Subject: Pan and tilt turntable for our tracking cameras

Our field teams track moving targets with an infrared and a daylight camera on one frame. They need a portable, motor-driven pan and tilt turntable that goes on a tripod and is run from a console. We expect to need 50 a year.

The camera frame weighs 25 kg and is balanced to within 5 mm of the tilt axis. It is 260 mm wide, and nothing on it reaches further than 190 mm from that axis. A flange on each side has four holes for M5 at 20 mm pitch with a 4 mm dowel in the middle. The two rows are 272 mm apart, and the flanges' undersides lie 36 mm above the axis. The cameras need 24 V at 2 A, a serial port and a video line.

Pan must be endless. Tilt runs from -10° to +85°. Both axes need 90°/s and 60°/s², and must point within 10 seconds of arc.

The tripod head has a recess of 170 mm diameter, 7 mm deep, four M8 threads on a 158 mm square and two 5 mm dowels at (83, -67) and (-83, 67) mm from its centre. Without cameras, the unit must fit a case measuring 470 x 480 x 230 mm inside and weigh no more than 20 kg, so that one person can lift it. Both axes must lock for carrying.

Supply is 24 V DC. The unit itself may use 50 W on average, the cameras' share not counted. Control is by RS422. A wire from the console must be able to cut both motors, and a power failure must not damage cameras or turntable. It works outdoors to IP54, from -20 to +50 °C.

The maker has milling, turning, sheet metal, welding, 3D printing and paint in house, and regular suppliers for surface treatment, castings, forgings, mouldings, gears, extrusions, circuit boards and standard parts.

## Design

**What the cameras ask of each axis**

60°/s² is 1.05 rad/s². I take the masses at their outermost radius, which errs on the safe side.

- Tilt: imbalance 25 × 9.81 × 0.005 = 1.2 N m. Acceleration 25 × 0.19² × 1.05 = 0.95 N m. Together 2.2 N m, plus friction.
- Pan: the frame's corner is 0.23 m out, and about 13 kg of turntable turns with it at up to 0.24 m. (25 × 0.23² + 13 × 0.24²) × 1.05 = 2.2 N m, plus friction.
- Each axis is therefore rated 3 N m, with 8 N m peak for gusts.
- Worst bearing load: the unit laid on its side with cameras on. The frame's weight acts 288 mm from the pan bearing, which gives 71 N m. With the turntable's own weight it is about 90 N m.

Ten seconds of arc at 50 mm radius is 2.4 µm. That figure decides the drive.

**Choosing the layout**

| Question | Chosen | Rejected | Why it loses |
|---|---|---|---|
| Holding the frame | Open U yoke, one trunnion each side | One arm | Its bearing would carry 245 N × 0.162 m = 40 N m, and the arm's bending would tip the tilt axis. Two arms take about 125 N each |
| Drive | Direct, 1:1 | Worm or gear pair | Backlash exceeds 2.4 µm, and a tracker reverses all the time |
| Wires through pan | Slip ring | Cable loop | Pan is endless |
| Yoke | One hollow casting | Milled from solid | The block of 354 x 166 x 350 mm weighs 55 kg |
| | | Three bolted parts | Two more joints to align and seal |

The frame itself links the trunnions, so no cradle is needed. The tilt axis is 350 mm up and the crossbeam's top 120 mm. The yoke's inner corners are the tightest place, and leave a 260 mm wide frame 212 mm of radius.

**One drive cartridge, used twice**

Both joints use the same cartridge, so its pieces are made 100 a year.

- Motor: frameless, 115 x 25 mm, 1.6 N m/A. Rated torque takes 3 / 1.6 = 1.9 A; 5 A gives 8 N m. The motor itself can give 4.3 N m continuously.
- Bearing: one crossed roller ring, 80 x 120 x 16 mm. The side load is about 375 + 2 × 90 / 0.099 = 2.2 kN against a static rating of 42 kN. Two spaced bearings would make the base taller.
- Encoder: 22 bits, or 0.31 seconds of arc a step, directly on the shaft.
- Shaft: hollow. In pan the 25 mm slip ring stands inside it; in tilt a shaft passes through to the end stops.

The far arm has a plain ball bearing that floats 0.5 mm each way, so the frame's width and its growth with heat don't strain the arms. Its aluminium seat is 0.03 mm over the bearing. From +20 to -20 °C it closes by 62 × 11e-6 × 40 = 0.027 mm. The 0.003 mm left is less than a turned seat's tolerance, so the ring may stick in frost. The idle housing must become steel, which shrinks with the ring.

**When the power fails**

A relay in each amplifier then shorts its motor, which brakes with about 0.8 N m per rad/s. The console's stop wire does the same. Switches act 2° past the tilt range and polyurethane buffers 4° past it. This frame, at full speed and with 25 × 0.19² = 0.9 kg m², brings at most 0.5 × 0.9 × 1.57² = 1.1 J to a buffer. For a frame 3 N m out of balance, its mass about 110 mm from the axis, that falls through the whole range, I estimate 1.6 J and 850 N. At 73 mm radius that is 62 N m in the cam shaft.

For carrying, a screw on the base locks pan with the yoke square, which is also the pose that fits the case. A spring plunger 102 mm from the tilt axis enters a hole in the camera frame by 3 mm. Without cameras nothing would lock the trunnions, so a carrying bar then takes the frame's place. Four M5 screws hold it on both ledges, and its ear has a hole for the plunger. The bar is flat, so it locks at 84° of tilt; to lock at 0° it would need a leg of 124 mm.

**Materials and processes at 50 a year**

| Pieces | Material | Process | What it asks of the shape |
|---|---|---|---|
| Yoke | A356 | Cored sand casting, then milled | Walls mostly 6 mm or more, rounded core, stock on the axis seats until last |
| Base, neck, long cover | 6061 | Milled from plate | Pockets open to one side |
| Top plate, bottom cover, centre cover, drum | 6061 | Turned, then drilled or milled | Round seats and seals |
| Motor housings, glands, seal retainers, idle housing | 6061; idle housing to become steel | Turned, drilled; motor housings also milled | Round seats, each open to one end |
| End caps, socket boxes, lock block, stop bracket, limit plates, carrying bar | 6061 | Milled | Few set-ups |
| Drive shafts, locknuts, rotor nuts, cam shaft | 7075 | Turned | Undercuts behind the shaft's threads |
| Limit cam, lock socket | 7075 | Milled | |
| Trunnions | Stainless 303 | Milled | Straight outline |
| Idle shaft, lock screw | Stainless 303 | Turned | |
| Slip ring fork | Stainless 304 | Laser cut | Flat |
| Cable combs | Foam | Laser cut | Flat |
| Four boards | FR4 | Etched, placed | |

Steel drive shafts would add about 0.8 kg each. The trunnions are stainless because their threads are used at every camera change.

Bought: motors, bearings, encoders, slip ring, seals, sockets, handles, spirit level, plunger, switches, buffers, plugs, gap pads and fasteners.

**Wires and weather**

The boards sit in the left arm, where the amplifiers give their heat to the casting through gap pads. Tilt cables cross the hollow crossbeam. The slip ring carries supply, host signals, video, and the pan motor's and encoder's lines. Its 10 A circuits suit the planned supply peak of 9.3 A. Both motors at full torque and full speed would take 2 × (5² × 4.4 + 8 × 1.57) / 24 = 10.2 A, or 12.5 A with controller and cameras. The controller must therefore hold each amplifier to its planned 3.5 A, which leaves about 7 N m at standstill and 6.5 N m at full speed, instead of 8, for gusts. The real peak is to be measured. No cable inside the turntable bends in service; the cameras' own leads do.

Covers close on O-rings and shafts on lip seals. The neck's skirt also overlaps the pan drive with a 1 mm gap, which keeps spray off that seal.

**Building and servicing it**

1. Build both cartridges. The rotor goes in after stator and bearing, guided by the shaft, and comes off again for a new bearing.
2. Lower the pan cartridge into the base; add top plate, neck and yoke.
3. Drop the slip ring down the yoke's central well. It comes out the same way.
4. Push the tilt cartridge into the right arm from outside; add stops, switches, drive trunnion, cam and drum.
5. Line up the idle bearing's housing on a mandrel that the drive shaft carries through its trunnion, and screw it fast. Then add idle shaft and idle trunnion.
6. Fit boards and cables, and close the covers. Screw the carrying bar to both trunnions.

Plugs in the leads free each drive, each socket box and the slip ring.

**Check against the brief**

- Case 470 x 480 x 230 mm: met, 422 x 433 x 204 mm with the yoke locked square. The carrying bar stays between the arms.
- 20 kg: met by calculation, about 18.3 kg with the carrying bar's 0.3 kg; to be weighed with it on.
- Camera frame: met. 262 mm between the ledges for its 260 mm, and 212 mm of free radius for its 190 mm. The ledges have its M5 threads and 4 mm dowel holes, in rows 272 mm apart and 36 mm above the axis.
- Camera supply, serial port, video and RS422: met. Each has its socket contacts and slip ring circuits, except that the cameras' supply shares the turntable's circuits.
- Tripod head: met. A 169.85 mm spigot, 6 mm long for the 7 mm recess, four 9 mm holes and two dowel holes.
- Endless pan, tilt -10° to +85°: met.
- 90°/s and 60°/s²: met by calculation at room temperature, with 2.2 N m plus friction against 6.5 N m at full speed. Hot, tilt needs 3.2 N m plus its ordinary friction, which is over its rated 3; the controller allows it 4.3 on average. While pan turns too, with the same 2 N m of extra friction, the limit on both motors' heat leaves each axis only about 0.4 for its ordinary friction. Acceleration briefly adds 0.95. To be tested hot and cold.
- 50 W: to be tested, since the margin is thin. Both axes at rated torque and full speed take 2 × (1.9² × 4.4 Ω + 3 × 1.57) = 41 W, which leaves 9 W. The controller takes up to 0.3 A × 24 V = 7 W of that; the amplifiers' own losses are to be measured. If they pass the 2 W that remain, the controller's limit on the motors' heat must come down.
- 10 seconds of arc: to be tested, after each unit's angle error is mapped. From -20 to +50 °C the idle bearing's play grows by 62 × 11e-6 × 70 = 0.048 mm. Half of that, over 322 mm between the bearings, tips the tilt axis by 15 seconds, which is the other reason for a steel idle housing.
- IP54 and -20 to +50 °C: to be tested.
- Locks: met when the unit is carried empty, pan by its screw and tilt by the plunger in the carrying bar. With the cameras on, tilt is missed until their frame has a hole for the plunger in its right side: 5 mm wide, 51 mm behind the tilt axis and 88 mm below it. The buyer has to say whether the frame has metal there; the model doesn't show the frame.
- Stop wire and power failure: to be tested.

Weak spots, which stay open:

- There is no holding brake. With 1.2 N m of imbalance an unlocked frame can sink at up to 1.2 / 0.8 = 1.5 rad/s. A hand between it and the crossbeam then meets 1.2 / 0.19 = 6 N and at most 0.5 × 0.9 × 1.5² = 1.0 J. Powered guards are commonly allowed 75 N and 4 J. Under power it meets (8 + 1.2) / 0.19 = 48 N, and over 75 N within 0.12 m of the axis, where a guard or a lower torque limit has to be worked out. The buyer has to say whether the frame may sink; if not, tilt needs a brake.
- The aluminium shaft grows more than the steel bearing ring. I estimate 2 N m more friction at 70 °C. With the imbalance that makes 3.2 N m, above the rated 3. The motor can give that continuously, so the controller's average limit for tilt is 2.7 A, which is the motor's own 4.3 N m; pan keeps 1.9 A. Both at their limits would take 59 W, so the controller also holds the two motors' heat together to that of 1.9 A in each, and the 41 W above still hold. While tilt takes 3.2 / 1.6 = 2.0 A, pan has √(2 × 1.9² - 2.0²) = 1.8 A left, or 2.9 N m.
- With neither frame nor carrying bar on, the idle trunnion hangs loose, held only by its seal's drag. It needs a detent, unless the buyer agrees to hold it by hand at each camera change.
- The cam shaft's tongue is weakened by its screw's hole and needs a blow test.

design.py (build123d, millimetres) builds the pieces and their assembly, and ends with product, the parts list, where each made piece names the folder of its shop programs. Its other words: bodies: what moves as one, the first standing still; joins: how the copies of a body hold; joints: a tree, each at 0 in the pose drawn; after: joints that move first; holds_by: the pair that keeps a setting, or hand, or load; stops: copies that meet at the end of a range; followers: pushed along until they touch; cables: drawn only; order: each copy with the way it comes from, and how far; show: about six seconds of the product at work; yearly: how many are made in a year; spec: the ratings, loads, sizes and flows of such a product; drives: what moves each axis; tools: tool points with their payload. Part 1 of 4:

FILE: design.py
"""Portable two-axis tracking turntable: direct drives in azimuth and elevation, 25 kg payload."""

import functools
import math

from build123d import *


# ---- Axes and ratings
AXIS_Z = 350  # elevation axis above the floor
BASE_TURN = -34
EL_RANGE = (-10, 85)
RATED, PEAK, SPEED = 3, 8, 90  # N m, N m, degrees a second
PAYLOAD, BALANCE = 25, 5  # kg; it hangs between the ledges, with its centre of mass this near the elevation axis

# ---- Screws, fits and seals
# Edges drawn sharp are broken 0.2 by hand
PITCH = {2: 0.4, 2.5: 0.45, 3: 0.5, 4: 0.7, 5: 0.8, 8: 1}  # M8 is fine, for the plunger
CLEAR = {2.5: 2.9, 3: 3.4, 4: 4.5, 5: 5.5}
HEAD = {2: 3.8, 2.5: 4.5, 3: 5.5, 4: 7, 5: 8.5}
HEAD_BORE = {3: 6, 4: 7.5, 5: 9.5}
KEY = {2: 1.5, 2.5: 2, 3: 2.5, 4: 3, 5: 4}
SINK = 2.24  # ISO 10642 head, in diameters
HEAD_ROOM = 0.2  # a counterbore is this much deeper than its head
SLIP, WIDE_SLIP = 0.05, 0.15  # a pilot is this much under its bore; a looser one
SEAT = 0.01  # a drive's journal is this much under its bearing; the idle one, which only a circlip holds, this much over
BOND, ROTOR_PLAY = 0.05, 0.03  # the stator's glue gap; the rotor slides on its seat
EDGE, LEAD = 0.3, 0.5  # broken edge, lead-in
CORD, GROOVE_W, GROOVE_DEEP = 1.5, 2, 1.15  # O-rings
SEAL_TIGHT, LIP_TIGHT = 0.25, 0.4  # a shaft seal is this much over its bore, its lip this much under its shaft
DOWEL_D, DOWEL_TIGHT, DOWEL_LOOSE, DOWEL_IN = 4, 3.98, 4.03, 7  # m6 pins: the holes that keep them, and those that come off
PEG_D, PEG_L, PEG_TIGHT, PEG_LOOSE, PEG_OUT, KEYWAY_W, KEYWAY_DEEP = 3, 8, 2.98, 3.03, 1.5, 3.1, 1.7  # pins that clock the drive's parts

# ---- Yoke
ARM_IN, ARM_OUT, HEAD_R = 147, 177, 83
ARM_T = ARM_OUT - ARM_IN
BEAM_LOW, BEAM_TOP = 83, 120
CORNER_OUT, CORNER_IN, CORNER_R = 45, 35, 20
WALL, SIDE_WALL, CORE_R = 6, 10, 4  # cast hollow
CORE_FROM, CORE_RIGHT_TOP, CORE_LEFT_TOP, CORE_LEFT_WALL, HUB_R = 42, 248, 170, 14, 72
CORE_BOSS_D, CORE_BOSS_TIP_D, CORE_BOSS_H = 14, 10, 4  # behind the long cover's lowest screws
DUCT_W, DUCT_TOP = 44, 109  # cable ducts into the well
WELL_D, WELL_FLOOR = 114, 94
WINDOW_W, WINDOW_R, WINDOW_DEEP = 62, 6.5, 40  # behind the payload sockets
MOUTH_D, MOUTH_DEEP = 138, 5  # the drive's opening in the right arm
THROAT_D, THROAT_GROOVE_Z = 136.3, -11.5  # behind it, with an O-ring
RISER_X, RISER_T, RISER_W = 165.5, 10, 36  # cable duct up to the drive, clear of the throat's O-ring groove
NOTCH_W, NOTCH_TO = 25, 78  # cable notch under the drive
CENTRE_D, CENTRE_T, CENTRE_DISH_D, CENTRE_DISH, CENTRE_PCD, CENTRE_ORING, JACK_D = 140, 5, 122, 2, 131, 118, 4

# ---- Base
BASE_FLATS, BASE_D, BASE_LOW, BASE_TOP = 180, 206, 6, 47
LUG_TOP, LUG_R, LUG_PITCH, LUG_HOLE = 18, 10, 158, 9  # M8 bolts into a tripod head
LUG_DOWELS, LUG_DOWEL_D = [(83, -67), (-83, 67)], 5
CELLAR_D, CELLAR_TOP = 150, 26  # cable room round the drive
SPIGOT_D, SPIGOT_T, SPIGOT_FLOOR, SPIGOT_PCD, SPIGOT_ORING = 170, 7, 2, 162, 152
PLATE_T, LIP_D, LIP_H, LIP_GAP, SEAM = 4, 150, 4, 0.1, 0.5
PLATE_ORING, PLATE_RELIEF = 165, 0.5  # the plate lies on the base and clears the cartridge's flange
PLATE_SCREWS = [p for a in (-84, 84) for b in (-35, 35) for p in ((a, b), (b, a))]
PASSAGE_W, PASSAGE_LOW, PASSAGE_TOP, PASSAGE_DEEP, RELIEF_TOP, RELIEF_DEEP, PASSAGE_R = 68, 15, 26, 25, 36, 8, 4.5
HANDLE_L, HANDLE_BAR, HANDLE_OUT, HANDLE_H, HANDLE_T, HANDLE_PITCH, HANDLE_Z = 100, 72, 33, 18, 7, 82, 30

# ---- Drive cartridge, the same in both joints: z = 0 is its face, +z the output side
BEARING_D, BEARING_OD, BEARING_B, BEARING_PITCH, BEARING_ROLLER = 80, 120, 16, 99, 6.1
MOTOR_OD, MOTOR_STACK, MOTOR_END, MOTOR_GAP_D, MOTOR_GAP, MOTOR_BORE = 115, 25, 6.5, 87, 0.6, 72
MOTOR_RIM, MOTOR_OVERHANG, MOTOR_SLOTS, MOTOR_POLES = 2.8, 0.5, 24, 28
GLAND_D, GLAND_T, GLAND_PCD, GLAND_COUNT, GLAND_BORE = 136, 7, 128, 12, 102
GLAND_SKIRT_D, GLAND_SKIRT = 133, 1.5  # centres it on the housing
NIP = 0.25  # the gland stands off the housing, so that it presses shut even a split outer ring that is 0.1 narrow
HOUSING_TOP = -GLAND_T - NIP
GLAND_ORING, GLAND_CORD, GLAND_GROOVE_W, GLAND_GROOVE_DEEP = 121, 1, 1.5, 0.55  # inside the gland's screws
RETAINER_D, RETAINER_T, RETAINER_PCD, RETAINER_LIP_D, RETAINER_LIP = 120, 2.5, 112, 104, 1
SHAFT_D, SHAFT_FACE, SHAFT_BORE, SHAFT_HOLLOW, SHAFT_WEB, SHAFT_SHOULDER = 98, 2.5, 44, 58, -16, 92
SEAL_OD, SEAL_W = 106, 3.5  # the seal maker turns this size to order
BEARING_TOP = -GLAND_T
BEARING_Z = BEARING_TOP - BEARING_B
NUT_THREAD, NUT_PITCH, NUT_D, NUT_T, NUT_SLOT, NUT_SLOT_DEEP = 78, 1, 87, 6.5, 5, 1.5
STACK_TOP, SHAFT_END = -30.5, -59.5
STACK_Z = STACK_TOP - MOTOR_STACK
ROTOR_TOP, ROTOR_END = STACK_TOP + MOTOR_OVERHANG, STACK_Z - MOTOR_OVERHANG
ROTOR_NUT_D, ROTOR_NUT_T, ROTOR_NUT_HOLE = 84, 3, 3  # clamps the rotor, which has to come off for a new bearing
PEG_ANGLE, PEG_Z, CAP_PEG_IN = 90, -50, 5
HOUSING_D, HOUSING_STEP, HOUSING_TAIL_D, HOUSING_END, HOUSING_LAND = 140, -14, 132, -66, 112
FLANGE_D, FLANGE_T, FLANGE_PCD, FLANGE_SLOT_R, FLANGE_SLOT = 161, 10, 151, 74.5, (24, 7)
FLANGE_DOWEL_ANGLE, FLANGE_DOWEL_OUT = 45, 5
FLANGE_Z = -ARM_T
CAP_T, CAP_PCD, CAP_SPIGOT_BORE, CAP_TUBE_D, CAP_BORE, CAP_EDGE = 4, 124, 111.5, 38, 26, 1.5
CAP_SLOT_W, CAP_SLOT_FROM = 22, 23
CAP_TUBE_Z, CAP_PILOT_Z = -57.5, -58  # the slip ring's seat; the pilot stays short of the stator, whose stack varies
CAP_Z, CAP_SPIGOT_D = HOUSING_END - CAP_T, MOTOR_OD + BOND - WIDE_SLIP
DISC_D, DISC_BORE, DISC_T, DISC_PCD, READER_D, READER_T, READER_PCD = 74, 40, 2, 65, 86, 4, 79  # encoder
YOKE_PCD, TRUNNION_PCD = 86, 56
TRUNNION_ANGLES = (0, 45, 135, 180, 225, 315)
TRUNNION_ORING = 46  # shuts the hollow shaft, inside the trunnion's screws
DOWEL_AT = (0, -TRUNNION_PCD / 2)
AZ_FACE = BASE_TOP + ARM_T  # the azimuth cartridge's face above the floor
DRUM_L, DRUM_WALL, DRUM_FLOOR, DRUM_EDGE = 47, 2.5, 2, 1
DRUM_ANGLES, DRUM_SUNK = (0, 90, 180, 256, 284), 0.1  # countersunk screws, whose cones hold the drum home
DRUM_SCREW_Z = FLANGE_Z - FLANGE_T / 2
DRUM_CORD, DRUM_VEE = 1, 0.95  # an O-ring, squeezed 18 % in the vee between flange, drum and arm

# ---- Slip ring
RING_D, RING_L, RING_FLANGE_D, RING_FLANGE_T, RING_PCD = 25, 64.5, 37, 2.5, 32
RING_ROTOR_D, RING_ROTOR_L, RING_FLATS, RING_DRUM_D, RING_WALL = 12, 15, 10, 16, 4
FORK_W, FORK_T, FORK_TIP, FORK_PLAY, FORK_SCREWS = 24, 2, 7, 0.2, [(-6.5, 29), (6.5, 29)]

# ---- Neck and azimuth lock
NECK_D, NECK_FLATS, NECK_LOW, NECK_BORE, NECK_HOLE, PILOT_L = 164, 143, 64, 138, 38, 3
NECK_WEB = AZ_FACE + SHAFT_FACE
NECK_ORING = 92  # on the shaft's face, outside the screws; under the yoke lies one of the centre cover's size
LOCK_ANGLE, LOCK_Z = -45, 72
CATCH_SEAT, CATCH_W, CATCH_H, CATCH_T, CATCH_PITCH, CATCH_EDGE = 80.5, 27, 16, 7, 16, 1.5
LOCK_FOOT_IN, LOCK_POST_IN, LOCK_OUT = 90, 94.5, 101.5  # from the azimuth axis
LOCK_FOOT_W, LOCK_FOOT_H, LOCK_POST_W, LOCK_TOP, LOCK_PITCH, LOCK_SCREW_R = 32, 12, 16, 80, 24, 96
PIN_D, PIN_TIP, PIN_TRAVEL, PIN_THREAD, PIN_PITCH, KNOB_D, KNOB_T = 6, 89.5, 5, 8, 0.75, 20, 6.5
PIN_PLAY = 0.1  # the socket is set on the pin before its screws are tightened
CLIP_GROOVE, CLIP_D, CLIP_T = 5, 11, 0.7  # DIN 6799
LOCK_MIDDLE, LOCK_DOWEL_PITCH, LOCK_DOWEL_IN = (LOCK_POST_IN + LOCK_OUT) / 2, 13, 8.5
DRAG_D, DRAG_L, DRAG_BITE = 4, 4, 0.04  # a nylon-tipped set screw in the block's side is tightened until the knob drags 0.05 N m
DRAG_PITCH, DRAG_KEY, DRAG_SOCKET, DRAG_TIP, DRAG_OUT, DRAG_IN = PITCH[DRAG_D], 2, 1.5, 2, 1, 0.9
LOCK_FLOOR = BASE_TOP + PLATE_T

# ---- Trunnions and elevation lock
TRUNNION_R, TRUNNION_OUT, LEDGE_L, LEDGE_LOW, LEDGE_TOP, LEDGE_R, LEDGE_CORNER = 35, 16, 84, 26, 36, 3.5, 2.5
IDLE_PLATE_T, PAYLOAD_HOLES, PAYLOAD_HOLE_OUT = 5.5, (-30, -10, 10, 30), 11
PAYLOAD_DOWEL_DEEP = 7  # one 4 H7 hole in the middle of each ledge sets the line of sight
PLUNGER_R, PLUNGER_ANGLE, PLUNGER_D, PLUNGER_THREAD, PLUNGER_PIN, PLUNGER_TRAVEL = 102, -60, 8, 40, 4, 5
PLUNGER_AF, PLUNGER_HEX, PLUNGER_KNOB, PLUNGER_TOP = 10, 4, 20, 16
PLUNGER_TIP, PLUNGER_SKIRT = 5, 12  # parked, the pin stands this far out of its body; the knob's hollow
# The carrying bar lies on both ledges in the payload's place; its ear ends where the payload's side would be
BAR_L, BAR_W, BAR_T, BAR_R, BAR_FACE, BAR_EAR_W, BAR_EAR_L = 286, 32, 10, 4, 130, 20, 102
BAR_PIN_HOLE, BAR_PIN_DEEP = 5, 6  # wide, since the bar can shift on its screws
BAR_TILT = math.degrees(math.asin((LEDGE_TOP + BAR_T / 2) / PLUNGER_R)) - PLUNGER_ANGLE  # here the plunger meets its hole

# ---- Left arm: z = 0 is its inner face, +z points outward, +y up
COVER_LOW, COVER_RIM, COVER_RIM_T, COVER_OUT, COVER_WALL, COVER_R, COVER_EDGE = -210, 8, 3.5, 21, 2.5, 5, 1
COVER_SEAL = 7.75  # from the cover's edge to the middle of its O-ring, inside the screws
POCKET_R = 11
COVER_ROOM_R = POCKET_R + SIDE_WALL - COVER_RIM - COVER_WALL  # the corners of the cover's room follow its O-ring groove
BOSS_D, BOSS_TOP, POST_D, POST_TOP = 100, 20.5, 7, 11
IDLE_D, IDLE_OD, IDLE_B, IDLE_BALL, IDLE_BALLS, IDLE_Z, IDLE_FLOAT = 40, 62, 12, 6.4, 14, 7, 0.5  # 6908, free to slide both ways
IDLE_PLAY = 0.03  # its aluminium seat is this much over it, so that it slides in frost too
IDLE_SEAL_D, IDLE_SEAL_OD, IDLE_SEAL_W, IDLE_SEAL_Z = 45, 52, 4, 2
IDLE_SPIGOT_D, IDLE_PCD, IDLE_HOLE = 20, 30, 46
IDLE_END, IDLE_FLOOR = IDLE_Z + IDLE_B, IDLE_Z - IDLE_FLOAT
IDLE_SHAFT_END, IDLE_HOLLOW, IDLE_HOLLOW_Z = 25, 30, 9
CIRCLIP_GROOVE, CIRCLIP_SLOT, CIRCLIP_T, CIRCLIP_B, CIRCLIP_LUG, CIRCLIP_WIDE, CIRCLIP_GAP, CIRCLIP_HOLE = 37.5, 1.85, 1.75, 4.4, 6, 5, 5.6, 2.5  # DIN 471
# The idle bearing's housing is loose in the arm, and is screwed fast while a mandrel on the drive shaft holds it in line
SLEEVE_D, SLEEVE_PLAY, SLEEVE_FLANGE_D, SLEEVE_T, SLEEVE_BORE, SLEEVE_PCD = 68, 0.4, 92, 3.5, 56, 80
SLEEVE_TOP = BOSS_TOP + SLEEVE_T

# ---- Stops and limit switches of the elevation drive, under the drum, in the cartridge's coordinates
# Worst blow: a payload 3 N m out of balance falls through the whole range. The shorted motor leaves it 1.6 J, which press a buffer 4 in with 850 N.
EL_MIDDLE, EL_HALF = sum(EL_RANGE) / 2, (EL_RANGE[1] - EL_RANGE[0]) / 2
SWITCH_PAST, STOP_PAST = 2, 4  # degrees beyond the range
FINGER_MIDDLE, LOBE_MIDDLE = 22.5, 180  # where the cam's two arms point at the middle of the range
FINGER_ANGLE, LOBE_ANGLE = FINGER_MIDDLE + EL_MIDDLE, LOBE_MIDDLE + EL_MIDDLE
CAM_SHAFT_D, CAM_FLANGE_D, CAM_FLANGE_T, CAM_PCD, CAM_SPIGOT_D, TONGUE = 25, 43, 6, 34, 16, (-4, 6)  # the tongue is off centre, and fits one way
CAM_TOP, CAM_T, CAM_WAIST, HUB_TOP, HUB_FLOOR = CAP_Z - 0.75, 3.5, 25, -63, -69
CAM_Z, CAM_SEAT = CAM_TOP - CAM_T, SHAFT_FACE - PILOT_L
FINGER_IN, FINGER_OUT, FINGER_TOP, FINGER_LEAD = 67, 78.5, -57, 12  # it meets a buffer whose middle is FINGER_LEAD degrees ahead
LOBE_IN, LOBE_OUT, LOBE_DWELL, LOBE_RAMP, LOBE_Z = 67.5, 75, 8, 3, -67  # the ramps rise at 45 degrees
STOP_D, STOP_H, STOP_PLATE_T, STOP_STUD, STOP_STUD_L, STOP_Z = 12, 15, 1, 4, 8, -64
BRACKET_IN, BRACKET_OUT, BRACKET_T, BRACKET_HALF, STOP_LUG_T = 67, 79.5, 9, 94, 12
STOP_R, BRACKET_Z = (BRACKET_IN + BRACKET_OUT) / 2, FLANGE_Z - FLANGE_T - BRACKET_T
STOP_ANGLES = [FINGER_MIDDLE + s * (EL_HALF + STOP_PAST + FINGER_LEAD) for s in (1, -1)]
LIMIT_SEAT, LIMIT_L, LIMIT_W, LIMIT_T, LIMIT_PITCH = 63.5, 34, 10, 4, 27  # a plate under each switch, on a flat of the housing
LIMIT_SET = 1.2  # its slots move it this far each way; switches differ by 0.8
SWITCH_L, SWITCH_H, SWITCH_T, SWITCH_BELOW, SWITCH_PITCH, SWITCH_HOLE = 19.8, 10.2, 6.4, 2.9, 9.5, 2.35
SWITCH_HX, SWITCH_HY, SWITCH_REACH, SWITCH_WIDE, SWITCH_LIFT, SWITCH_SWING = -8.6, 7.6, 16, 3.6, 12.5, 12  # its lever
SWITCH_ROLLER, SWITCH_RISE, SWITCH_PX, SWITCH_PD = 4.8, 3.4, -2.5, 2  # its roller and plunger
SWITCH_TX, SWITCH_TERM_W, SWITCH_TERM_L, SWITCH_TERM_T, SWITCH_EYE = (-8, 0.8, 8), 3.2, 6.4, 0.5, 1.6  # its tags
SWITCH_TRIP, ROLLER_X = 14.8, 7.1  # where the roller trips, from the holes
SWITCH_OVER, TRIP_LEAD = 0.7, 1.7  # each is set so that the lobe presses it this much further; it trips this far before the lobe's flat top
SWITCH_R, SWITCH_Z = LIMIT_SEAT + LIMIT_T + SWITCH_T / 2, LOBE_Z + SWITCH_TRIP - SWITCH_OVER
SWITCH_ANGLES = [LOBE_MIDDLE + s * (EL_HALF + SWITCH_PAST + math.degrees((LOBE_DWELL / 2 + TRIP_LEAD - ROLLER_X) / SWITCH_R)) for s in (1, -1)]

# ---- Boards: size, and the plugs as (kind, x, y)
BOARD_T, BOARD_R, BOARD_INSET, BOARD_HOLE = 1.6, 3, 4, 3.2
AMP_SIZE, CONTROL_SIZE, POWER_SIZE = (60, 66), (84, 58), (42, 64)
AMP_AT, CONTROL_AT, POWER_AT = [(-33, -157), (33, -157)], (24, -87), (-45, -84)
BOARDS = [(AMP_AT[0], AMP_SIZE), (AMP_AT[1], AMP_SIZE), (CONTROL_AT, CONTROL_SIZE), (POWER_AT, POWER_SIZE)]
AMP_PLUGS = {"J1": ("VH2", 14, 26), "J2": ("VH3", 0, -27), "J3": ("PH8", -9, 28)}
CONTROL_PLUGS = {"J1": ("PH2", -36, 15), "J2": ("PH8", -23, -25), "J3": ("PH8", 23, -25), "J4": ("PH6", -20, 25),
                 "J5": ("PH6", 0, 25), "J6": ("PH10", 0, -25), "J7": ("PH4", 22, 25)}
POWER_PLUGS = {"J1": ("VH2", 0, 26), "J2": ("VH2", -6, -26), "J3": ("VH2", 6, -26), "J4": ("PH2", 16.5, -20.5), "J5": ("EH2", 16.8, -14.5)}
PLUG_SERIES = {  # JST: pitch, width, mated height, pin holes, length beyond the row of pins, A
    "VH": (3.96, 8.5, 16.5, 1.7, 3.9, 10), "EH": (2.5, 3.8, 8.1, 1, 5, 3), "PH": (2, 4.5, 8, 0.75, 3.9, 2)}
PIN_ROW = 0.55  # a header's pins stand this far off its middle
HEAT_PAD, HEAT_PAD_T, HEAT_PAD_GAP = (46, 14), 1.2, 1

# ---- Socket boxes: width, height, screws from the edge, socket pitch, height above the floor
BASE_BOX, YOKE_BOX = (88, 35, 3.5, 27, 27), (82, 37, 4, 22.5, 101.5)
BOX_OUT, BOX_WALL, BOX_RIM, BOX_ROOM_R, BOX_HEAD_BORE, BOX_EDGE = 17, 3, (6, 5), 8, 6.5, 0.5
BOX_SEAL = 2  # from the room to the middle of the O-ring
SOCKET_OUT, SOCKET_TAIL, SOCKET_FLAT, SOCKET_NUT_T = 6.5, 11, 0.8, 4
SOCKET_FLANGE, SOCKET_FLANGE_T = 5, 2.5  # the flange is this much wider than the shell, and holds an O-ring
SOCKETS = {  # shell thread, insert, contacts as (circle, count), contact diameter
    "Video": (16, 10.5, ((0, 1), (6, 8)), 0.7), "Signal": (16, 10, ((0, 1), (3.8, 5), (7.4, 10)), 0.8),
    "Power": (16, 10, ((0, 1), (6, 5)), 1.3), "Payload signal": (16, 10, ((1.9, 3), (5, 9), (8, 14)), 0.6),
    "Payload power": (14, 6.5, ((3.6, 4),), 0.9)}
BASE_SOCKETS, YOKE_SOCKETS = ("Video", "Signal", "Power"), ("Payload signal", "Payload power", "Video")

# ---- Spirit level, cables
LEVEL_AT, LEVEL_L, LEVEL_W, LEVEL_STEM, VIAL_D, VIAL_L = (-80, -73.5), 45, 15, 38, 8, 22
LEVEL_SCREWS = [(-18, -3), (18, -3)]
CABLE_D, CABLE_BEND = 3, 9.5
PHASE_D, PHASE_PITCH, PHASE_PIN_PITCH = 1.3, 1.5, 3.5  # a motor's three flying leads, and their pins in a plug
WIRE_D, WIRE_PITCH, WIRE_R, WIRE_TURN = 1.2, 1.25, 78.6, 246  # the limit switches' wires, laid round the housing up to this angle
DUCT_Z = (WELL_FLOOR + DUCT_TOP) / 2
LANES = {"azimuth motor": 17, "supply": 12, "azimuth encoder": 7, "host": 2, "payload supply": -3, "limits": -8, "elevation encoder": -13,
         "elevation motor": -18}  # side by side in the crossbeam
COMB_X, COMB_T, COMB_TIGHT, COMB_HOLE, COMB_SLIT = 58, 8, 1, 2.6, 0.4  # foam, glued into the ducts, grips the cables
GROMMET_TIGHT = 0.4
# Plugs in the leads. By pins: width, thickness, mated length, A; the first two are XT30 and MR30
LEAD_PLUGS = {2: (10.2, 5.2, 20, 15), 3: (13.3, 5.3, 20, 15), 4: (6.8, 4.2, 12, 1), 6: (9.3, 4.2, 12, 1), 10: (14.3, 4.2, 12, 1), 16: (13, 6, 14, 2)}
PLUG_RUN = 14  # a lead is straight this far each way from its plug's middle
CELLAR_R, CELLAR_Z, CELLAR_OVER, RING_ENTRY = 70, 15, 23, 4  # round the azimuth drive: pins, angle, sense of the lead, its angle under the slip ring
CELLAR_PLUGS = {"video": (6, 226, -1, 230), "signal": (16, 190, -1, 170), "power": (2, 320, 1, 320), "motor": (3, 114, 1, 115), "encoder": (6, 60, -1, 40)}
WELL_PLUG_X, WELL_PLUG_Z = -30, 107  # under the centre cover: pins, y
WELL_PLUGS = {"azimuth motor": (3, 19.5), "supply": (2, 13), "azimuth encoder": (6, 6), "host": (10, -1)}
WINDOW_PLUGS, WINDOW_PLUG_Y = (10, 2, 6), -68  # behind the payload's sockets: pins
DRUM_PLUGS = {"motor": (3, 8, 0), "encoder": (6, -3.5, 90), "limits": (4, -9, 90)}  # pins, x, turn

UP = (Align.CENTER, Align.CENTER, Align.MIN)
DOWN = (Align.CENTER, Align.CENTER, Align.MAX)


# ---------------------------------------------------------------- Places and patterns
def polar(r, angle):
    return r * math.cos(math.radians(angle)), r * math.sin(math.radians(angle))


def circle_of(pcd, count, start=0):
    return [polar(pcd / 2, start + k * 360 / count) for k in range(count)]


def corners_of(width, height, inset):
    return [(sx * (width / 2 - inset), sy * (height / 2 - inset)) for sx, sy in ((-1, -1), (1, -1), (1, 1), (-1, 1))]


def on_face(points, z, down=False):
    """Places on a face at height z that looks up, or down."""
    return [Location((x, y, z), (180 * down, 0, 0)) for x, y in points]


def radial(r, angle, z):
    """A place on a round wall: its z points outward, its y up."""
    return Rot(0, 0, angle) * Plane((r, 0, z), x_dir=(0, 1, 0), z_dir=(1, 0, 0)).location


BASE = Rot(0, 0, BASE_TURN)
AZ_SHAFT = Pos(0, 0, AZ_FACE)
AZ = AZ_SHAFT * Rot(0, 0, BASE_TURN + 180)
EL = Plane((ARM_IN, 0, AXIS_Z), x_dir=(0, -1, 0), z_dir=(-1, 0, 0)).location
ARM = Plane((-ARM_IN, 0, AXIS_Z), x_dir=(0, -1, 0), z_dir=(-1, 0, 0)).location
BASE_PANEL = radial(BASE_FLATS / 2, -90, BASE_BOX[4])
YOKE_PANEL = radial(HEAD_R, -90, YOKE_BOX[4])
HANDLE_SEATS = [radial(BASE_FLATS / 2, angle, HANDLE_Z) for angle in (0, 180)]
CATCH = radial(CATCH_SEAT, LOCK_ANGLE, LOCK_Z)
LOCK = Rot(0, 0, LOCK_ANGLE) * Pos(0, 0, LOCK_FLOOR)
DRAG_SEAT = Location((LOCK_MIDDLE, LOCK_POST_W / 2, LOCK_Z - LOCK_FLOOR), (-90, 0, 0))

GLAND_SCREWS, RETAINER_SCREWS = circle_of(GLAND_PCD, GLAND_COUNT), circle_of(RETAINER_PCD, 8, 22.5)
FLANGE_SCREWS, YOKE_SCREWS = circle_of(FLANGE_PCD, 8, 22.5), circle_of(YOKE_PCD, 8, 22.5)
CAP_SCREWS, DISC_SCREWS, READER_SCREWS = circle_of(CAP_PCD, 6), circle_of(DISC_PCD, 4, 45), circle_of(READER_PCD, 4, 45)
RING_SCREWS, SPIGOT_SCREWS, CENTRE_SCREWS = circle_of(RING_PCD, 3, 90), circle_of(SPIGOT_PCD, 6), circle_of(CENTRE_PCD, 4, 45)
TRUNNION_SCREWS = [polar(TRUNNION_PCD / 2, angle) for angle in TRUNNION_ANGLES]
IDLE_SCREWS, IDLE_DOWELS = circle_of(IDLE_PCD, 4, 45), circle_of(IDLE_PCD, 2, 90)
SLEEVE_SCREWS, CAM_SCREWS = circle_of(SLEEVE_PCD, 4, 45), circle_of(CAM_PCD, 4, 45)
CAM_DOWELS = [polar(CAM_PCD / 2, angle) for angle in (90, 180)]
BRACKET_SCREWS = [polar(FLANGE_PCD / 2, FINGER_MIDDLE + 45 * k) for k in range(-2, 3)]
BARE_SCREWS = [polar(FLANGE_PCD / 2, FINGER_MIDDLE + 45 * k) for k in range(3, 6)]
STOPS = [Rot(0, 0, angle) * Location((STOP_R, s * STOP_H / 2, STOP_Z), (s * 90, 0, 0)) for angle, s in zip(STOP_ANGLES, (1, -1))]  # z points at the finger
LIMIT_SEATS = [radial(LIMIT_SEAT, angle, SWITCH_Z) for angle in SWITCH_ANGLES]
LIMIT_SCREWS, SWITCH_SCREWS = [(s * LIMIT_PITCH / 2, 0) for s in (-1, 1)], [(s * SWITCH_PITCH / 2, 0) for s in (-1, 1)]
SWITCHES = [radial(SWITCH_R, angle, SWITCH_Z) * Rot(0, 0, 180) * Rot(0, over, 0) * Pos(0, 0, -SWITCH_T / 2)
            for angle, over in zip(SWITCH_ANGLES, (180, 0))]  # the lobe comes to each from its hinge
CAP_PEG = polar(CAP_PCD / 2, PEG_ANGLE)
FLANGE_DOWEL, BASE_DOWEL = polar(FLANGE_PCD / 2, FLANGE_DOWEL_ANGLE), polar(FLANGE_PCD / 2, FLANGE_DOWEL_ANGLE + 180)
LUG_BOLTS = corners_of(LUG_PITCH, LUG_PITCH, 0)
LOCK_SCREWS = [tuple((LOCK * Pos(LOCK_SCREW_R, s * LOCK_PITCH / 2)).position)[:2] for s in (-1, 1)]
BLOCK_DOWELS = [(LOCK_MIDDLE, s * LOCK_DOWEL_PITCH / 2) for s in (-1, 1)]
PLATE_DOWELS = [tuple((LOCK * Pos(p)).position)[:2] for p in BLOCK_DOWELS]
CATCH_SCREWS = [(s * CATCH_PITCH / 2, 0) for s in (-1, 1)]
HANDLE_SCREWS = [(s * HANDLE_PITCH / 2, 0) for s in (-1, 1)]
LEVEL_HOLES = [(LEVEL_AT[0] + x, LEVEL_AT[1] + y) for x, y in LEVEL_SCREWS]
PLUNGER_AT = polar(PLUNGER_R, PLUNGER_ANGLE)
BAR_HOLES = [(s * (ARM_IN - PAYLOAD_HOLE_OUT), y) for s in (-1, 1) for y in PAYLOAD_HOLES[1:3]]
BAR_CATCH = radial(BAR_FACE, 0, BAR_T / 2) * Pos(-polar(PLUNGER_R, PLUNGER_ANGLE + BAR_TILT)[0], 0)
COVER_SCREW_R, COVER_SCREW_LOW = HEAD_R - COVER_RIM / 2, COVER_LOW + COVER_RIM / 2
COVER_LOW_SCREWS = [(s * COVER_SCREW_R / 3, COVER_SCREW_LOW) for s in (-1, 1)]
COVER_SCREWS = ([polar(COVER_SCREW_R, 45 * k) for k in range(5)]
                + [(-COVER_SCREW_R, COVER_SCREW_LOW * k / 3) for k in (1, 2, 3)]
                + COVER_LOW_SCREWS
                + [(COVER_SCREW_R, COVER_SCREW_LOW * k / 3) for k in (3, 2, 1)])
POSTS = [(at[0] + x, at[1] + y) for at, size in BOARDS for x, y in corners_of(*size, BOARD_INSET)]
DRUM_SCREWS = [radial(HEAD_R - DRUM_SUNK, angle, DRUM_SCREW_Z) for angle in DRUM_ANGLES]

# Tapped holes: thread and its depth
TAP_GLAND, TAP_CAP, TAP_DRUM, TAP_DISC, TAP_RING = (3, 7), (3, 7), (2.5, 6.5), (3, 7), (2.5, 6.5)
TAP_YOKE, TAP_TRUNNION, TAP_FLANGE, TAP_IDLE, TAP_PAYLOAD = (4, 6.6), (5, 10), (4, 7.5), (4, 7.8), (5, 7.5)
TAP_PLATE, TAP_SPIGOT, TAP_LOCK, TAP_BOX, TAP_HANDLE, TAP_CATCH = (3, 7), (3, 6), (3, 8.5), (3, 7), (5, 10.5), (4, 8.3)
TAP_CENTRE, TAP_FORK, TAP_LEVEL, TAP_COVER, TAP_POST, TAP_LIMIT = (3, 6), (3, 7), (3, 9), (3, 5.5), (3, 7.2), (3, 4.8)
TAP_SLEEVE, TAP_CAM, TAP_TONGUE = (4, 7.7), (4, 7.2), (5, 12)
DOWEL_DEEP, BLOCK_DOWEL_DEEP, CAP_PEG_DEEP, FLANGE_DOWEL_DEEP = DOWEL_IN + 1, LOCK_DOWEL_IN + 1, CAP_PEG_IN + 1, FLANGE_DOWEL_OUT + 2


# ---------------------------------------------------------------- Features
def tapped(places, d, depth):
    """Threaded holes; the tap drill goes two pitches deeper."""
    with Locations(*places):
        Cylinder(d / 2, depth, align=DOWN, mode=Mode.SUBTRACT)
        Cylinder((d - PITCH[d]) / 2, depth + 2 * PITCH[d], align=DOWN, mode=Mode.SUBTRACT)


def drilled(places, d, depth):
    with Locations(*places):
        Cylinder(d / 2, depth, align=DOWN, mode=Mode.SUBTRACT)


def counterbored(places, d, depth):
    drilled(places, CLEAR[d], depth)
    drilled(places, HEAD_BORE[d], d + HEAD_ROOM)


def countersunk(places, d, depth):
    drilled(places, CLEAR[d], depth)
    with Locations(*places):
        Cone(CLEAR[d] / 2, SINK * d / 2, (SINK * d - CLEAR[d]) / 2, align=DOWN, mode=Mode.SUBTRACT)


def bored(place, d, depth, lead=LEAD):
    """A bore with a lead-in."""
    drilled([place], d, depth)
    with Locations(place):
        Cone(d / 2, d / 2 + lead, lead, align=DOWN, mode=Mode.SUBTRACT)


def pilot(place, d, length, lead=LEAD):
    """A spigot with a lead-in."""
    with Locations(place):
        Cylinder(d / 2, length - lead, align=UP)
    with Locations(place * Pos(0, 0, length)):
        Cone(d / 2, d / 2 - lead, lead, align=DOWN)


def raised(sketch, z0, z1, mode=Mode.ADD, frame=Location()):
    extrude(frame * Pos(0, 0, z0) * sketch, amount=z1 - z0, dir=Plane(frame).z_dir, mode=mode)


def section(*corners):
    """Half section of a turned piece from corners (diameter, z) or (diameter, z, chamfer), as points (radius, z)."""
    points, spots = [], [Vector(c[0] / 2, c[1]) for c in corners]
    for k, corner in enumerate(corners):
        ways = [(spots[(k + s) % len(spots)] - spots[k]).normalized() * corner[2] for s in (-1, 1)] if len(corner) > 2 else [Vector()]
        points += [(round((spots[k] + way).X, 4), round((spots[k] + way).Y, 4)) for way in ways]
    return points


def turned(points):
    with BuildSketch(Plane.XZ) as half:
        with BuildLine():
            Polyline(*points, close=True)
        make_face()
    revolve(half.sketch, Axis.Z)


# ---------------------------------------------------------------- Outlines
def flatted_round(d, flats):
    with BuildSketch() as outline:
        Circle(d / 2)
        Rectangle(flats, flats, mode=Mode.INTERSECT)
    return outline.sketch


def rounded(width, height, r, at=(0, 0)):
    with BuildSketch() as outline:
        with Locations(at):
            RectangleRounded(width, height, r)
    return outline.sketch


def ring_groove(bore, cord=CORD, width=GROOVE_W):
    """The groove of a face O-ring."""
    with BuildSketch() as outline:
        Circle((bore + cord + width) / 2)
        Circle((bore + cord - width) / 2, mode=Mode.SUBTRACT)
    return outline.sketch


def arch(inset, r):
    """The left arm's cover outline, drawn in by inset."""
    half, low = HEAD_R - inset, COVER_LOW + inset
    with BuildSketch() as outline:
        with BuildLine():
            FilletPolyline((-half, 0), (-half, low), (half, low), (half, 0), radius=r)
            ThreePointArc((half, 0), (0, half), (-half, 0))
        make_face()
    return outline.sketch


def cover_seal(out=0):
    """The line of the long cover's O-ring, moved outward by out."""
    return arch(COVER_SEAL - out, POCKET_R + SIDE_WALL - COVER_SEAL + out)


def laid_groove(line):
    with BuildSketch() as outline:
        add(line(GROOVE_W / 2))
        add(line(-GROOVE_W / 2), mode=Mode.SUBTRACT)
    return outline.sketch


def yoke_outline(top=AXIS_Z, stock=0):
    """The U seen from the front; stock lies on its underside and on the arms' outer faces."""
    outer = [(ARM_OUT + stock, top), (ARM_OUT + stock, BEAM_LOW + CORNER_OUT + stock), (ARM_OUT - CORNER_OUT - stock, BEAM_LOW - stock)]
    inner = [(ARM_IN, top), (ARM_IN, BEAM_TOP + CORNER_IN), (ARM_IN - CORNER_IN, BEAM_TOP)]
    with BuildSketch() as outline:
        with BuildLine():
            FilletPolyline(*inner, *[(-x, z) for x, z in inner[::-1]], radius=CORNER_R)
            Polyline(inner[0], *outer, *[(-x, z) for x, z in outer[::-1]], (-ARM_IN, top))
        make_face()
    return outline.sketch


def pocket_floor():
    """The left arm's pocket round its boss, heat pads and posts."""
    with BuildSketch() as outline:
        add(arch(SIDE_WALL, POCKET_R))
        Circle(BOSS_D / 2, mode=Mode.SUBTRACT)
        with Locations(*POSTS):
            Circle(POST_D / 2, mode=Mode.SUBTRACT)
        with Locations(*AMP_AT):
            Rectangle(*HEAT_PAD, mode=Mode.SUBTRACT)
    return outline.sketch


def drive_notch():
    return rounded(NOTCH_W, 2 * NOTCH_W, CORE_R + LEAD, (0, NOTCH_W - NOTCH_TO))


def yoke_window():
    return rounded(WINDOW_W, DUCT_TOP - WELL_FLOOR, WINDOW_R)


def base_window(top):
    return rounded(PASSAGE_W, top - PASSAGE_LOW, PASSAGE_R, (0, (top + PASSAGE_LOW) / 2 - BASE_BOX[4]))


def flange_slot(over=0):
    with BuildSketch() as outline:
        with Locations((0, -FLANGE_SLOT_R)):
            SlotOverall(FLANGE_SLOT[0] + over, FLANGE_SLOT[1] + over)
    return outline.sketch


def nut_slots():
    with BuildSketch() as outline:
        with PolarLocations(NUT_D / 2 - NUT_SLOT_DEEP + NUT_SLOT / 2, 4):
            Circle(NUT_SLOT / 2)
    return outline.sketch


def cap_slot():
    return rounded(CAP_SLOT_W, HOUSING_TAIL_D / 2, CORE_R + LEAD, (0, -CAP_SLOT_FROM - HOUSING_TAIL_D / 4))


def trunnion_outline():
    with BuildSketch() as outline:
        with BuildLine():
            for s in (-1, 1):
                FilletPolyline((s * TRUNNION_R, 0), (s * TRUNNION_R, LEDGE_LOW), (s * LEDGE_L / 2, LEDGE_LOW), radius=LEDGE_R)
            Polyline((-LEDGE_L / 2, LEDGE_LOW), (-LEDGE_L / 2, LEDGE_TOP), (LEDGE_L / 2, LEDGE_TOP), (LEDGE_L / 2, LEDGE_LOW))
            ThreePointArc((-TRUNNION_R, 0), (0, -TRUNNION_R), (TRUNNION_R, 0))
        make_face()
    return outline.sketch


def ledge_outline():
    """A trunnion's ledge seen from above, about its middle."""
    return rounded(LEDGE_L, TRUNNION_OUT - SHAFT_FACE, LEDGE_CORNER)


def finger_side(x):
    """Half the finger's width; its flanks lie flat on the buffers."""
    lead = math.radians(FINGER_LEAD)
    return x * math.tan(lead) - STOP_H / 2 / math.cos(lead)


def finger_outline():
    with BuildSketch() as outline:
        with Locations(Rot(0, 0, FINGER_ANGLE)):
            Polygon(*[(x, s * finger_side(x)) for x, s in ((FINGER_IN, 1), (FINGER_IN, -1), (FINGER_OUT, -1), (FINGER_OUT, 1))], align=None)
    return outline.sketch


def lobe_outline(longer=0):
    with BuildSketch() as outline:
        with Locations(polar((LOBE_IN + LOBE_OUT) / 2, LOBE_ANGLE)):
            Rectangle(LOBE_OUT - LOBE_IN + 2 * longer, LOBE_DWELL + 2 * LOBE_RAMP, rotation=LOBE_ANGLE)
    return outline.sketch


def cam_outline():
    """Two arms: one carries the stop finger, the other the lobe for the switches."""
    corners = []
    for angle, end, half, waist in ((FINGER_ANGLE, FINGER_OUT, finger_side(FINGER_OUT), 0), (LOBE_ANGLE, LOBE_OUT, LOBE_DWELL / 2 + LOBE_RAMP, 180)):
        corners += [tuple(Vector(end, s * half).rotate(Axis.Z, angle))[:2] for s in (-1, 1)]
        corners += [polar(CAM_WAIST, (FINGER_ANGLE + LOBE_ANGLE) / 2 + waist)]
    with BuildSketch() as outline:
        Polygon(*corners, align=None)
    return outline.sketch


def tongue_outline(play=0):
    """The cam shaft's tongue, or its slot in the cam's hub."""
    with BuildSketch() as outline:
        with Locations((0, sum(TONGUE) / 2)):
            Rectangle(CAM_FLANGE_D, TONGUE[1] - TONGUE[0] - play)
    return outline.sketch


def bracket_outline():
    with BuildSketch() as outline:
        with BuildLine():
            inner, outer = [CenterArc((0, 0), r, FINGER_MIDDLE - BRACKET_HALF, 2 * BRACKET_HALF) for r in (BRACKET_IN, BRACKET_OUT)]
            Line(inner @ 0, outer @ 0)
            Line(inner @ 1, outer @ 1)
        make_face()
    return outline.sketch


def stop_lugs():
    with BuildSketch() as outline:
        with Locations(*[Rot(0, 0, angle) * Pos(STOP_R, s * (STOP_H + STOP_LUG_T) / 2) for angle, s in zip(STOP_ANGLES, (1, -1))]):
            Rectangle(2 * STOP_D, STOP_LUG_T)
        add(bracket_outline(), mode=Mode.INTERSECT)
    return outline.sketch


def tail_outline():
    """The motor housing's tail, with the flats for the limit plates."""
    with BuildSketch() as outline:
        Circle(HOUSING_TAIL_D / 2)
        with Locations(*[Rot(0, 0, angle) * Pos(LIMIT_SEAT, 0) for angle in SWITCH_ANGLES]):
            Rectangle(LIMIT_W, 2 * LIMIT_L, align=(Align.MIN, Align.CENTER), mode=Mode.SUBTRACT)
    return outline.sketch


def limit_slots():
    with BuildSketch() as outline:
        with Locations(*LIMIT_SCREWS):
            SlotCenterToCenter(2 * LIMIT_SET, CLEAR[3], rotation=90)
    return outline.sketch


def box_outline(box):
    return rounded(box[0], box[1], box[2])


def box_room(box, out=0):
    return rounded(box[0] - 2 * (BOX_RIM[0] - out), box[1] - 2 * (BOX_RIM[1] - out), BOX_ROOM_R + out)


def box_groove(box):
    return laid_groove(lambda out: box_room(box, BOX_SEAL + out))


def box_notches(box):
    """Open corners for the base box's screw heads."""
    with BuildSketch() as outline:
        with Locations(*corners_of(box[0], box[1], -box[2])):
            RectangleRounded(6 * box[2], 6 * box[2], box[2])
    return outline.sketch


def keyed_hole(d, play=0.0):
    """A socket's shell, or its panel hole: round, with a flat at the bottom."""
    with BuildSketch() as outline:
        Circle(d / 2 + play)
        with Locations((0, SOCKET_FLAT)):
            Rectangle(2 * d, d + 2 * play, mode=Mode.INTERSECT)
    return outline.sketch


def box_holes(box, kinds):
    with BuildSketch() as outline:
        for k, kind in enumerate(kinds):
            with Locations(((k - 1) * box[3], 0)):
                add(keyed_hole(SOCKETS[kind][0], 0.1))
    return outline.sketch


def catch_outline():
    """The lock socket seen from above."""
    with BuildSketch() as outline:
        Rectangle(CATCH_W, CATCH_T, align=(Align.CENTER, Align.MIN))
        chamfer(outline.vertices().group_by(Axis.Y)[-1], CATCH_EDGE)
    return outline.sketch


def disc(d):
    with BuildSketch() as outline:
        Circle(d / 2)
    return outline.sketch


# ---------------------------------------------------------------- Drive cartridge
SKIRT_Z = -GLAND_T - GLAND_SKIRT
HOUSING_SECTION = section(
    (GLAND_SKIRT_D - SLIP, HOUSING_TOP, EDGE), (GLAND_SKIRT_D - SLIP, SKIRT_Z - NIP), (GLAND_D, SKIRT_Z - NIP, EDGE), (GLAND_D, HOUSING_STEP),
    (HOUSING_D - WIDE_SLIP, HOUSING_STEP, LEAD), (HOUSING_D - WIDE_SLIP, FLANGE_Z),
    (FLANGE_D - WIDE_SLIP, FLANGE_Z, DRUM_VEE), (FLANGE_D - WIDE_SLIP, FLANGE_Z - FLANGE_T, LEAD), (HOUSING_TAIL_D, FLANGE_Z - FLANGE_T),
    (HOUSING_TAIL_D, HOUSING_END, LEAD), (MOTOR_OD + BOND, HOUSING_END, LEAD), (MOTOR_OD + BOND, STACK_TOP),
    (HOUSING_LAND, STACK_TOP), (HOUSING_LAND, BEARING_Z), (BEARING_OD + SEAT, BEARING_Z), (BEARING_OD + SEAT, HOUSING_TOP, EDGE))
GLAND_SECTION = section(
    (GLAND_D, 0, EDGE), (GLAND_D, SKIRT_Z, EDGE), (GLAND_SKIRT_D, SKIRT_Z, EDGE), (GLAND_SKIRT_D, -GLAND_T),
    (GLAND_BORE, -GLAND_T), (GLAND_BORE, -RETAINER_T - SEAL_W), (SEAL_OD, -RETAINER_T - SEAL_W), (SEAL_OD, -RETAINER_T, LEAD),
    (RETAINER_D, -RETAINER_T), (RETAINER_D, 0, EDGE))
RETAINER_SECTION = section(
    (RETAINER_LIP_D, RETAINER_LIP, EDGE), (RETAINER_LIP_D, 0), (RETAINER_D - SLIP, 0, EDGE), (RETAINER_D - SLIP, -RETAINER_T, LEAD),
    (SHAFT_D + 1, -RETAINER_T), (SHAFT_D + 1, RETAINER_LIP, EDGE))
NUT_RELIEF = (BEARING_Z + LEAD, BEARING_Z + LEAD - 2 * NUT_PITCH, NUT_THREAD - 2 * NUT_PITCH)  # from, to, diameter
ROTOR_RELIEF = (ROTOR_END + LEAD + 2 * NUT_PITCH, ROTOR_END + LEAD, MOTOR_BORE - 2 * NUT_PITCH)
ROTOR_SEAT_D = MOTOR_BORE - ROTOR_PLAY
SHAFT_SECTION = section(
    (SHAFT_D, SHAFT_FACE, 2 * LEAD), (SHAFT_D, BEARING_TOP + LEAD), (SHAFT_SHOULDER, BEARING_TOP + LEAD), (SHAFT_SHOULDER, BEARING_TOP),
    (BEARING_D - SEAT, BEARING_TOP), (BEARING_D - SEAT, NUT_RELIEF[0], LEAD), (NUT_RELIEF[2], NUT_RELIEF[0]), (NUT_RELIEF[2], NUT_RELIEF[1]),
    (NUT_THREAD, NUT_RELIEF[1]), (NUT_THREAD, ROTOR_TOP, LEAD), (ROTOR_SEAT_D, ROTOR_TOP), (ROTOR_SEAT_D, ROTOR_RELIEF[0]),
    (ROTOR_RELIEF[2], ROTOR_RELIEF[0]), (ROTOR_RELIEF[2], ROTOR_RELIEF[1]), (ROTOR_SEAT_D, ROTOR_RELIEF[1]), (ROTOR_SEAT_D, SHAFT_END, LEAD),
    (SHAFT_HOLLOW, SHAFT_END, LEAD), (SHAFT_HOLLOW, SHAFT_WEB), (SHAFT_BORE, SHAFT_WEB, LEAD), (SHAFT_BORE, SHAFT_FACE, LEAD))
NUT_SECTION = section((NUT_D, BEARING_Z, EDGE), (NUT_D, BEARING_Z - NUT_T, EDGE), (NUT_THREAD, BEARING_Z - NUT_T), (NUT_THREAD, BEARING_Z))
ROTOR_NUT_END, ROTOR_NUT_HOLES = ROTOR_END - ROTOR_NUT_T, circle_of((MOTOR_BORE + ROTOR_NUT_D) / 2, 4)

ROTOR_NUT_SECTION = section((ROTOR_NUT_D, ROTOR_END, EDGE), (ROTOR_NUT_D, ROTOR_NUT_END, EDGE), (MOTOR_BORE, ROTOR_NUT_END), (MOTOR_BORE, ROTOR_END))
CAP_SECTION = section(
    (CAP_SPIGOT_D, CAP_PILOT_Z, LEAD), (CAP_SPIGOT_D, HOUSING_END), (HOUSING_TAIL_D, HOUSING_END), (HOUSING_TAIL_D, CAP_Z, EDGE),
    (CAP_BORE, CAP_Z, CAP_EDGE), (CAP_BORE, CAP_TUBE_Z), (CAP_TUBE_D - SLIP, CAP_TUBE_Z, LEAD), (CAP_TUBE_D - SLIP, HOUSING_END),
    (CAP_SPIGOT_BORE, HOUSING_END), (CAP_SPIGOT_BORE, CAP_PILOT_Z))
STATOR_PEG, ROTOR_PEG = radial(HOUSING_TAIL_D / 2, PEG_ANGLE, PEG_Z), radial(MOTOR_BORE / 2, PEG_ANGLE, PEG_Z)


def make_motor_housing():
    with BuildPart() as housing:
        turned(HOUSING_SECTION)
        tapped(on_face(GLAND_SCREWS, HOUSING_TOP), *TAP_GLAND)
        counterbored(on_face(FLANGE_SCREWS, FLANGE_Z), 4, FLANGE_T)
        drilled(on_face([FLANGE_DOWEL], FLANGE_Z), DOWEL_TIGHT, FLANGE_T)
        tapped(on_face(CAP_SCREWS, HOUSING_END, down=True), *TAP_CAP)
        drilled(on_face([CAP_PEG], HOUSING_END, down=True), PEG_TIGHT, CAP_PEG_DEEP)
        drilled([STATOR_PEG], PEG_TIGHT, PEG_L + PEG_OUT)
        tapped([radial(FLANGE_D / 2, angle, DRUM_SCREW_Z) for angle in DRUM_ANGLES], *TAP_DRUM)
        raised(flange_slot(), FLANGE_Z - FLANGE_T, FLANGE_Z, Mode.SUBTRACT)  # cable way
        raised(disc(HOUSING_D) - tail_outline(), HOUSING_END, FLANGE_Z - FLANGE_T, Mode.SUBTRACT)
        tapped([seat * Pos(p) for seat in LIMIT_SEATS for p in LIMIT_SCREWS], *TAP_LIMIT)
    return housing.part


def make_bearing_gland():
    with BuildPart() as gland:
        turned(GLAND_SECTION)
        raised(ring_groove(GLAND_ORING, GLAND_CORD, GLAND_GROOVE_W), -GLAND_T, -GLAND_T + GLAND_GROOVE_DEEP, Mode.SUBTRACT)
        counterbored(on_face(GLAND_SCREWS, 0), 3, GLAND_T)
        drilled(on_face(RETAINER_SCREWS, -RETAINER_T), 3, GLAND_T)  # M3 through
    return gland.part


def make_seal_retainer():
    with BuildPart() as retainer:
        turned(RETAINER_SECTION)
        countersunk(on_face(RETAINER_SCREWS, 0), 3, RETAINER_T)
    return retainer.part


def make_drive_shaft():
    with BuildPart() as shaft:
        turned(SHAFT_SECTION)
        tapped(on_face(YOKE_SCREWS, SHAFT_FACE), *TAP_YOKE)
        tapped(on_face(TRUNNION_SCREWS, SHAFT_FACE), *TAP_TRUNNION)
        drilled(on_face([DOWEL_AT], SHAFT_FACE), DOWEL_TIGHT, DOWEL_DEEP)
        tapped(on_face(DISC_SCREWS, SHAFT_END, down=True), *TAP_DISC)
        drilled([ROTOR_PEG], PEG_TIGHT, PEG_L)
    return shaft.part


def make_locknut():
    with BuildPart() as nut:
        turned(NUT_SECTION)
        raised(nut_slots(), BEARING_Z - NUT_T, BEARING_Z, Mode.SUBTRACT)  # for a hook spanner
    return nut.part


def make_rotor_nut():
    with BuildPart() as nut:
        turned(ROTOR_NUT_SECTION)
        drilled(on_face(ROTOR_NUT_HOLES, ROTOR_END), ROTOR_NUT_HOLE, ROTOR_NUT_T)  # for a pin spanner
    return nut.part


def make_end_cap():
    with BuildPart() as cap:
        turned(CAP_SECTION)
        countersunk(on_face(CAP_SCREWS + READER_SCREWS, CAP_Z, down=True), 3, CAP_T)
        tapped(on_face(RING_SCREWS, CAP_TUBE_Z), *TAP_RING)
        drilled(on_face([CAP_PEG], HOUSING_END), PEG_LOOSE, CAP_T)
        raised(cap_slot(), CAP_Z, HOUSING_END + HEAD_ROOM, Mode.SUBTRACT)  # motor and encoder leads
    return cap.part


# ---------------------------------------------------------------- Base
PLATE_SECTION = section(
    (LIP_D, PLATE_T + LIP_H, LEAD), (LIP_D, PLATE_T), (BASE_D, PLATE_T), (BASE_D, 0), (FLANGE_D + 1, 0), (FLANGE_D + 1, PLATE_RELIEF),
    (HOUSING_D + LIP_GAP, PLATE_RELIEF, LEAD), (HOUSING_D + LIP_GAP, PLATE_T), (HOUSING_D + 2 * GROOVE_DEEP, PLATE_T),
    (HOUSING_D + 2 * GROOVE_DEEP, PLATE_T + GROOVE_W), (HOUSING_D + LIP_GAP, PLATE_T + GROOVE_W), (HOUSING_D + LIP_GAP, PLATE_T + LIP_H, EDGE))
SPIGOT_SECTION = section(
    (SPIGOT_D - WIDE_SLIP, SPIGOT_T, EDGE), (SPIGOT_D - WIDE_SLIP, 0, LEAD), (0, 0), (0, SPIGOT_FLOOR), (CELLAR_D - 2, SPIGOT_FLOOR),
    (CELLAR_D - 2, SPIGOT_T, EDGE))


def make_base():
    with BuildPart() as base:
        raised(flatted_round(BASE_D, BASE_FLATS), BASE_LOW, BASE_TOP)
        chamfer(base.edges().group_by(Axis.Z)[-1], SEAM)
        raised(rounded(BASE_FLATS, BASE_FLATS, LUG_R), BASE_LOW, LUG_TOP)
        drilled(on_face(LUG_BOLTS, LUG_TOP), LUG_HOLE, LUG_TOP)
        drilled(on_face(LUG_DOWELS, LUG_TOP), LUG_DOWEL_D, LUG_TOP)
        bored(Pos(0, 0, BASE_TOP), FLANGE_D, FLANGE_T)  # seat of the azimuth cartridge
        drilled([Pos(0, 0, BASE_TOP)], HOUSING_D, BASE_TOP)
        raised(ring_groove(PLATE_ORING), BASE_TOP - GROOVE_DEEP, BASE_TOP, Mode.SUBTRACT)
        raised(disc(CELLAR_D), BASE_LOW, CELLAR_TOP, Mode.SUBTRACT)
        bored(Location((0, 0, BASE_LOW), (180, 0, 0)), SPIGOT_D, SPIGOT_T - BASE_LOW, EDGE)
        raised(base_window(RELIEF_TOP), -RELIEF_DEEP, 0, Mode.SUBTRACT, BASE_PANEL)
        raised(base_window(PASSAGE_TOP), -PASSAGE_DEEP, 0, Mode.SUBTRACT, BASE_PANEL)
        tapped(on_face(FLANGE_SCREWS, BASE_TOP - FLANGE_T), *TAP_FLANGE)
        drilled(on_face([BASE_DOWEL], BASE_TOP - FLANGE_T), DOWEL_LOOSE, FLANGE_DOWEL_DEEP)
        tapped(on_face(PLATE_SCREWS, BASE_TOP), *TAP_PLATE)
        tapped(on_face(LOCK_SCREWS, BASE_TOP), *TAP_LOCK)
        tapped(on_face(SPIGOT_SCREWS, SPIGOT_T, down=True), *TAP_SPIGOT)
        tapped([BASE_PANEL * Pos(p) for p in corners_of(*BASE_BOX[:3])], *TAP_BOX)
        tapped([seat * Pos(p) for seat in HANDLE_SEATS for p in HANDLE_SCREWS], *TAP_HANDLE)
    return base.part


def make_top_plate():
    with BuildPart() as plate:
        turned(PLATE_SECTION)
        Box(BASE_FLATS, BASE_FLATS, BASE_TOP, mode=Mode.INTERSECT)
        chamfer(plate.edges().filter_by_position(Axis.Z, PLATE_T, PLATE_T).filter_by(lambda edge: (edge @ 0).length > BASE_FLATS / 2), SEAM)
        countersunk(on_face(PLATE_SCREWS, PLATE_T), 3, PLATE_T)
        drilled(on_face(LOCK_SCREWS, PLATE_T), CLEAR[3], PLATE_T)
        drilled(on_face(PLATE_DOWELS, PLATE_T), DOWEL_LOOSE, PLATE_T)
    return plate.part


def make_bottom_cover():
    with BuildPart() as cover:
        turned(SPIGOT_SECTION)
        raised(ring_groove(SPIGOT_ORING), SPIGOT_T - GROOVE_DEEP, SPIGOT_T, Mode.SUBTRACT)
        countersunk(on_face(SPIGOT_SCREWS, 0, down=True), 3, SPIGOT_T)
    return cover.part


def socket_box(box, kinds, notched):
    """z = 0 is the wall that it is screwed to."""
    screws = on_face(corners_of(*box[:3]), BOX_OUT)
    with BuildPart() as housing:
        raised(box_outline(box), 0, BOX_OUT)
        chamfer(housing.edges().group_by(Axis.Z)[-1], BOX_EDGE)
        raised(box_groove(box), 0, GROOVE_DEEP, Mode.SUBTRACT)
        raised(box_room(box), 0, BOX_OUT - BOX_WALL, Mode.SUBTRACT)
        raised(box_holes(box, kinds), 0, BOX_OUT, Mode.SUBTRACT)
        drilled(screws, CLEAR[3], BOX_OUT)
        if notched:
            raised(box_notches(box), BOX_OUT - 3 - HEAD_ROOM, BOX_OUT, Mode.SUBTRACT)
        else:
            drilled(screws, BOX_HEAD_BORE, 3 + HEAD_ROOM)
    return housing.part


def make_base_socket_box():
    return socket_box(BASE_BOX, BASE_SOCKETS, notched=True)


def make_yoke_socket_box():
    return socket_box(YOKE_BOX, YOKE_SOCKETS, notched=False)
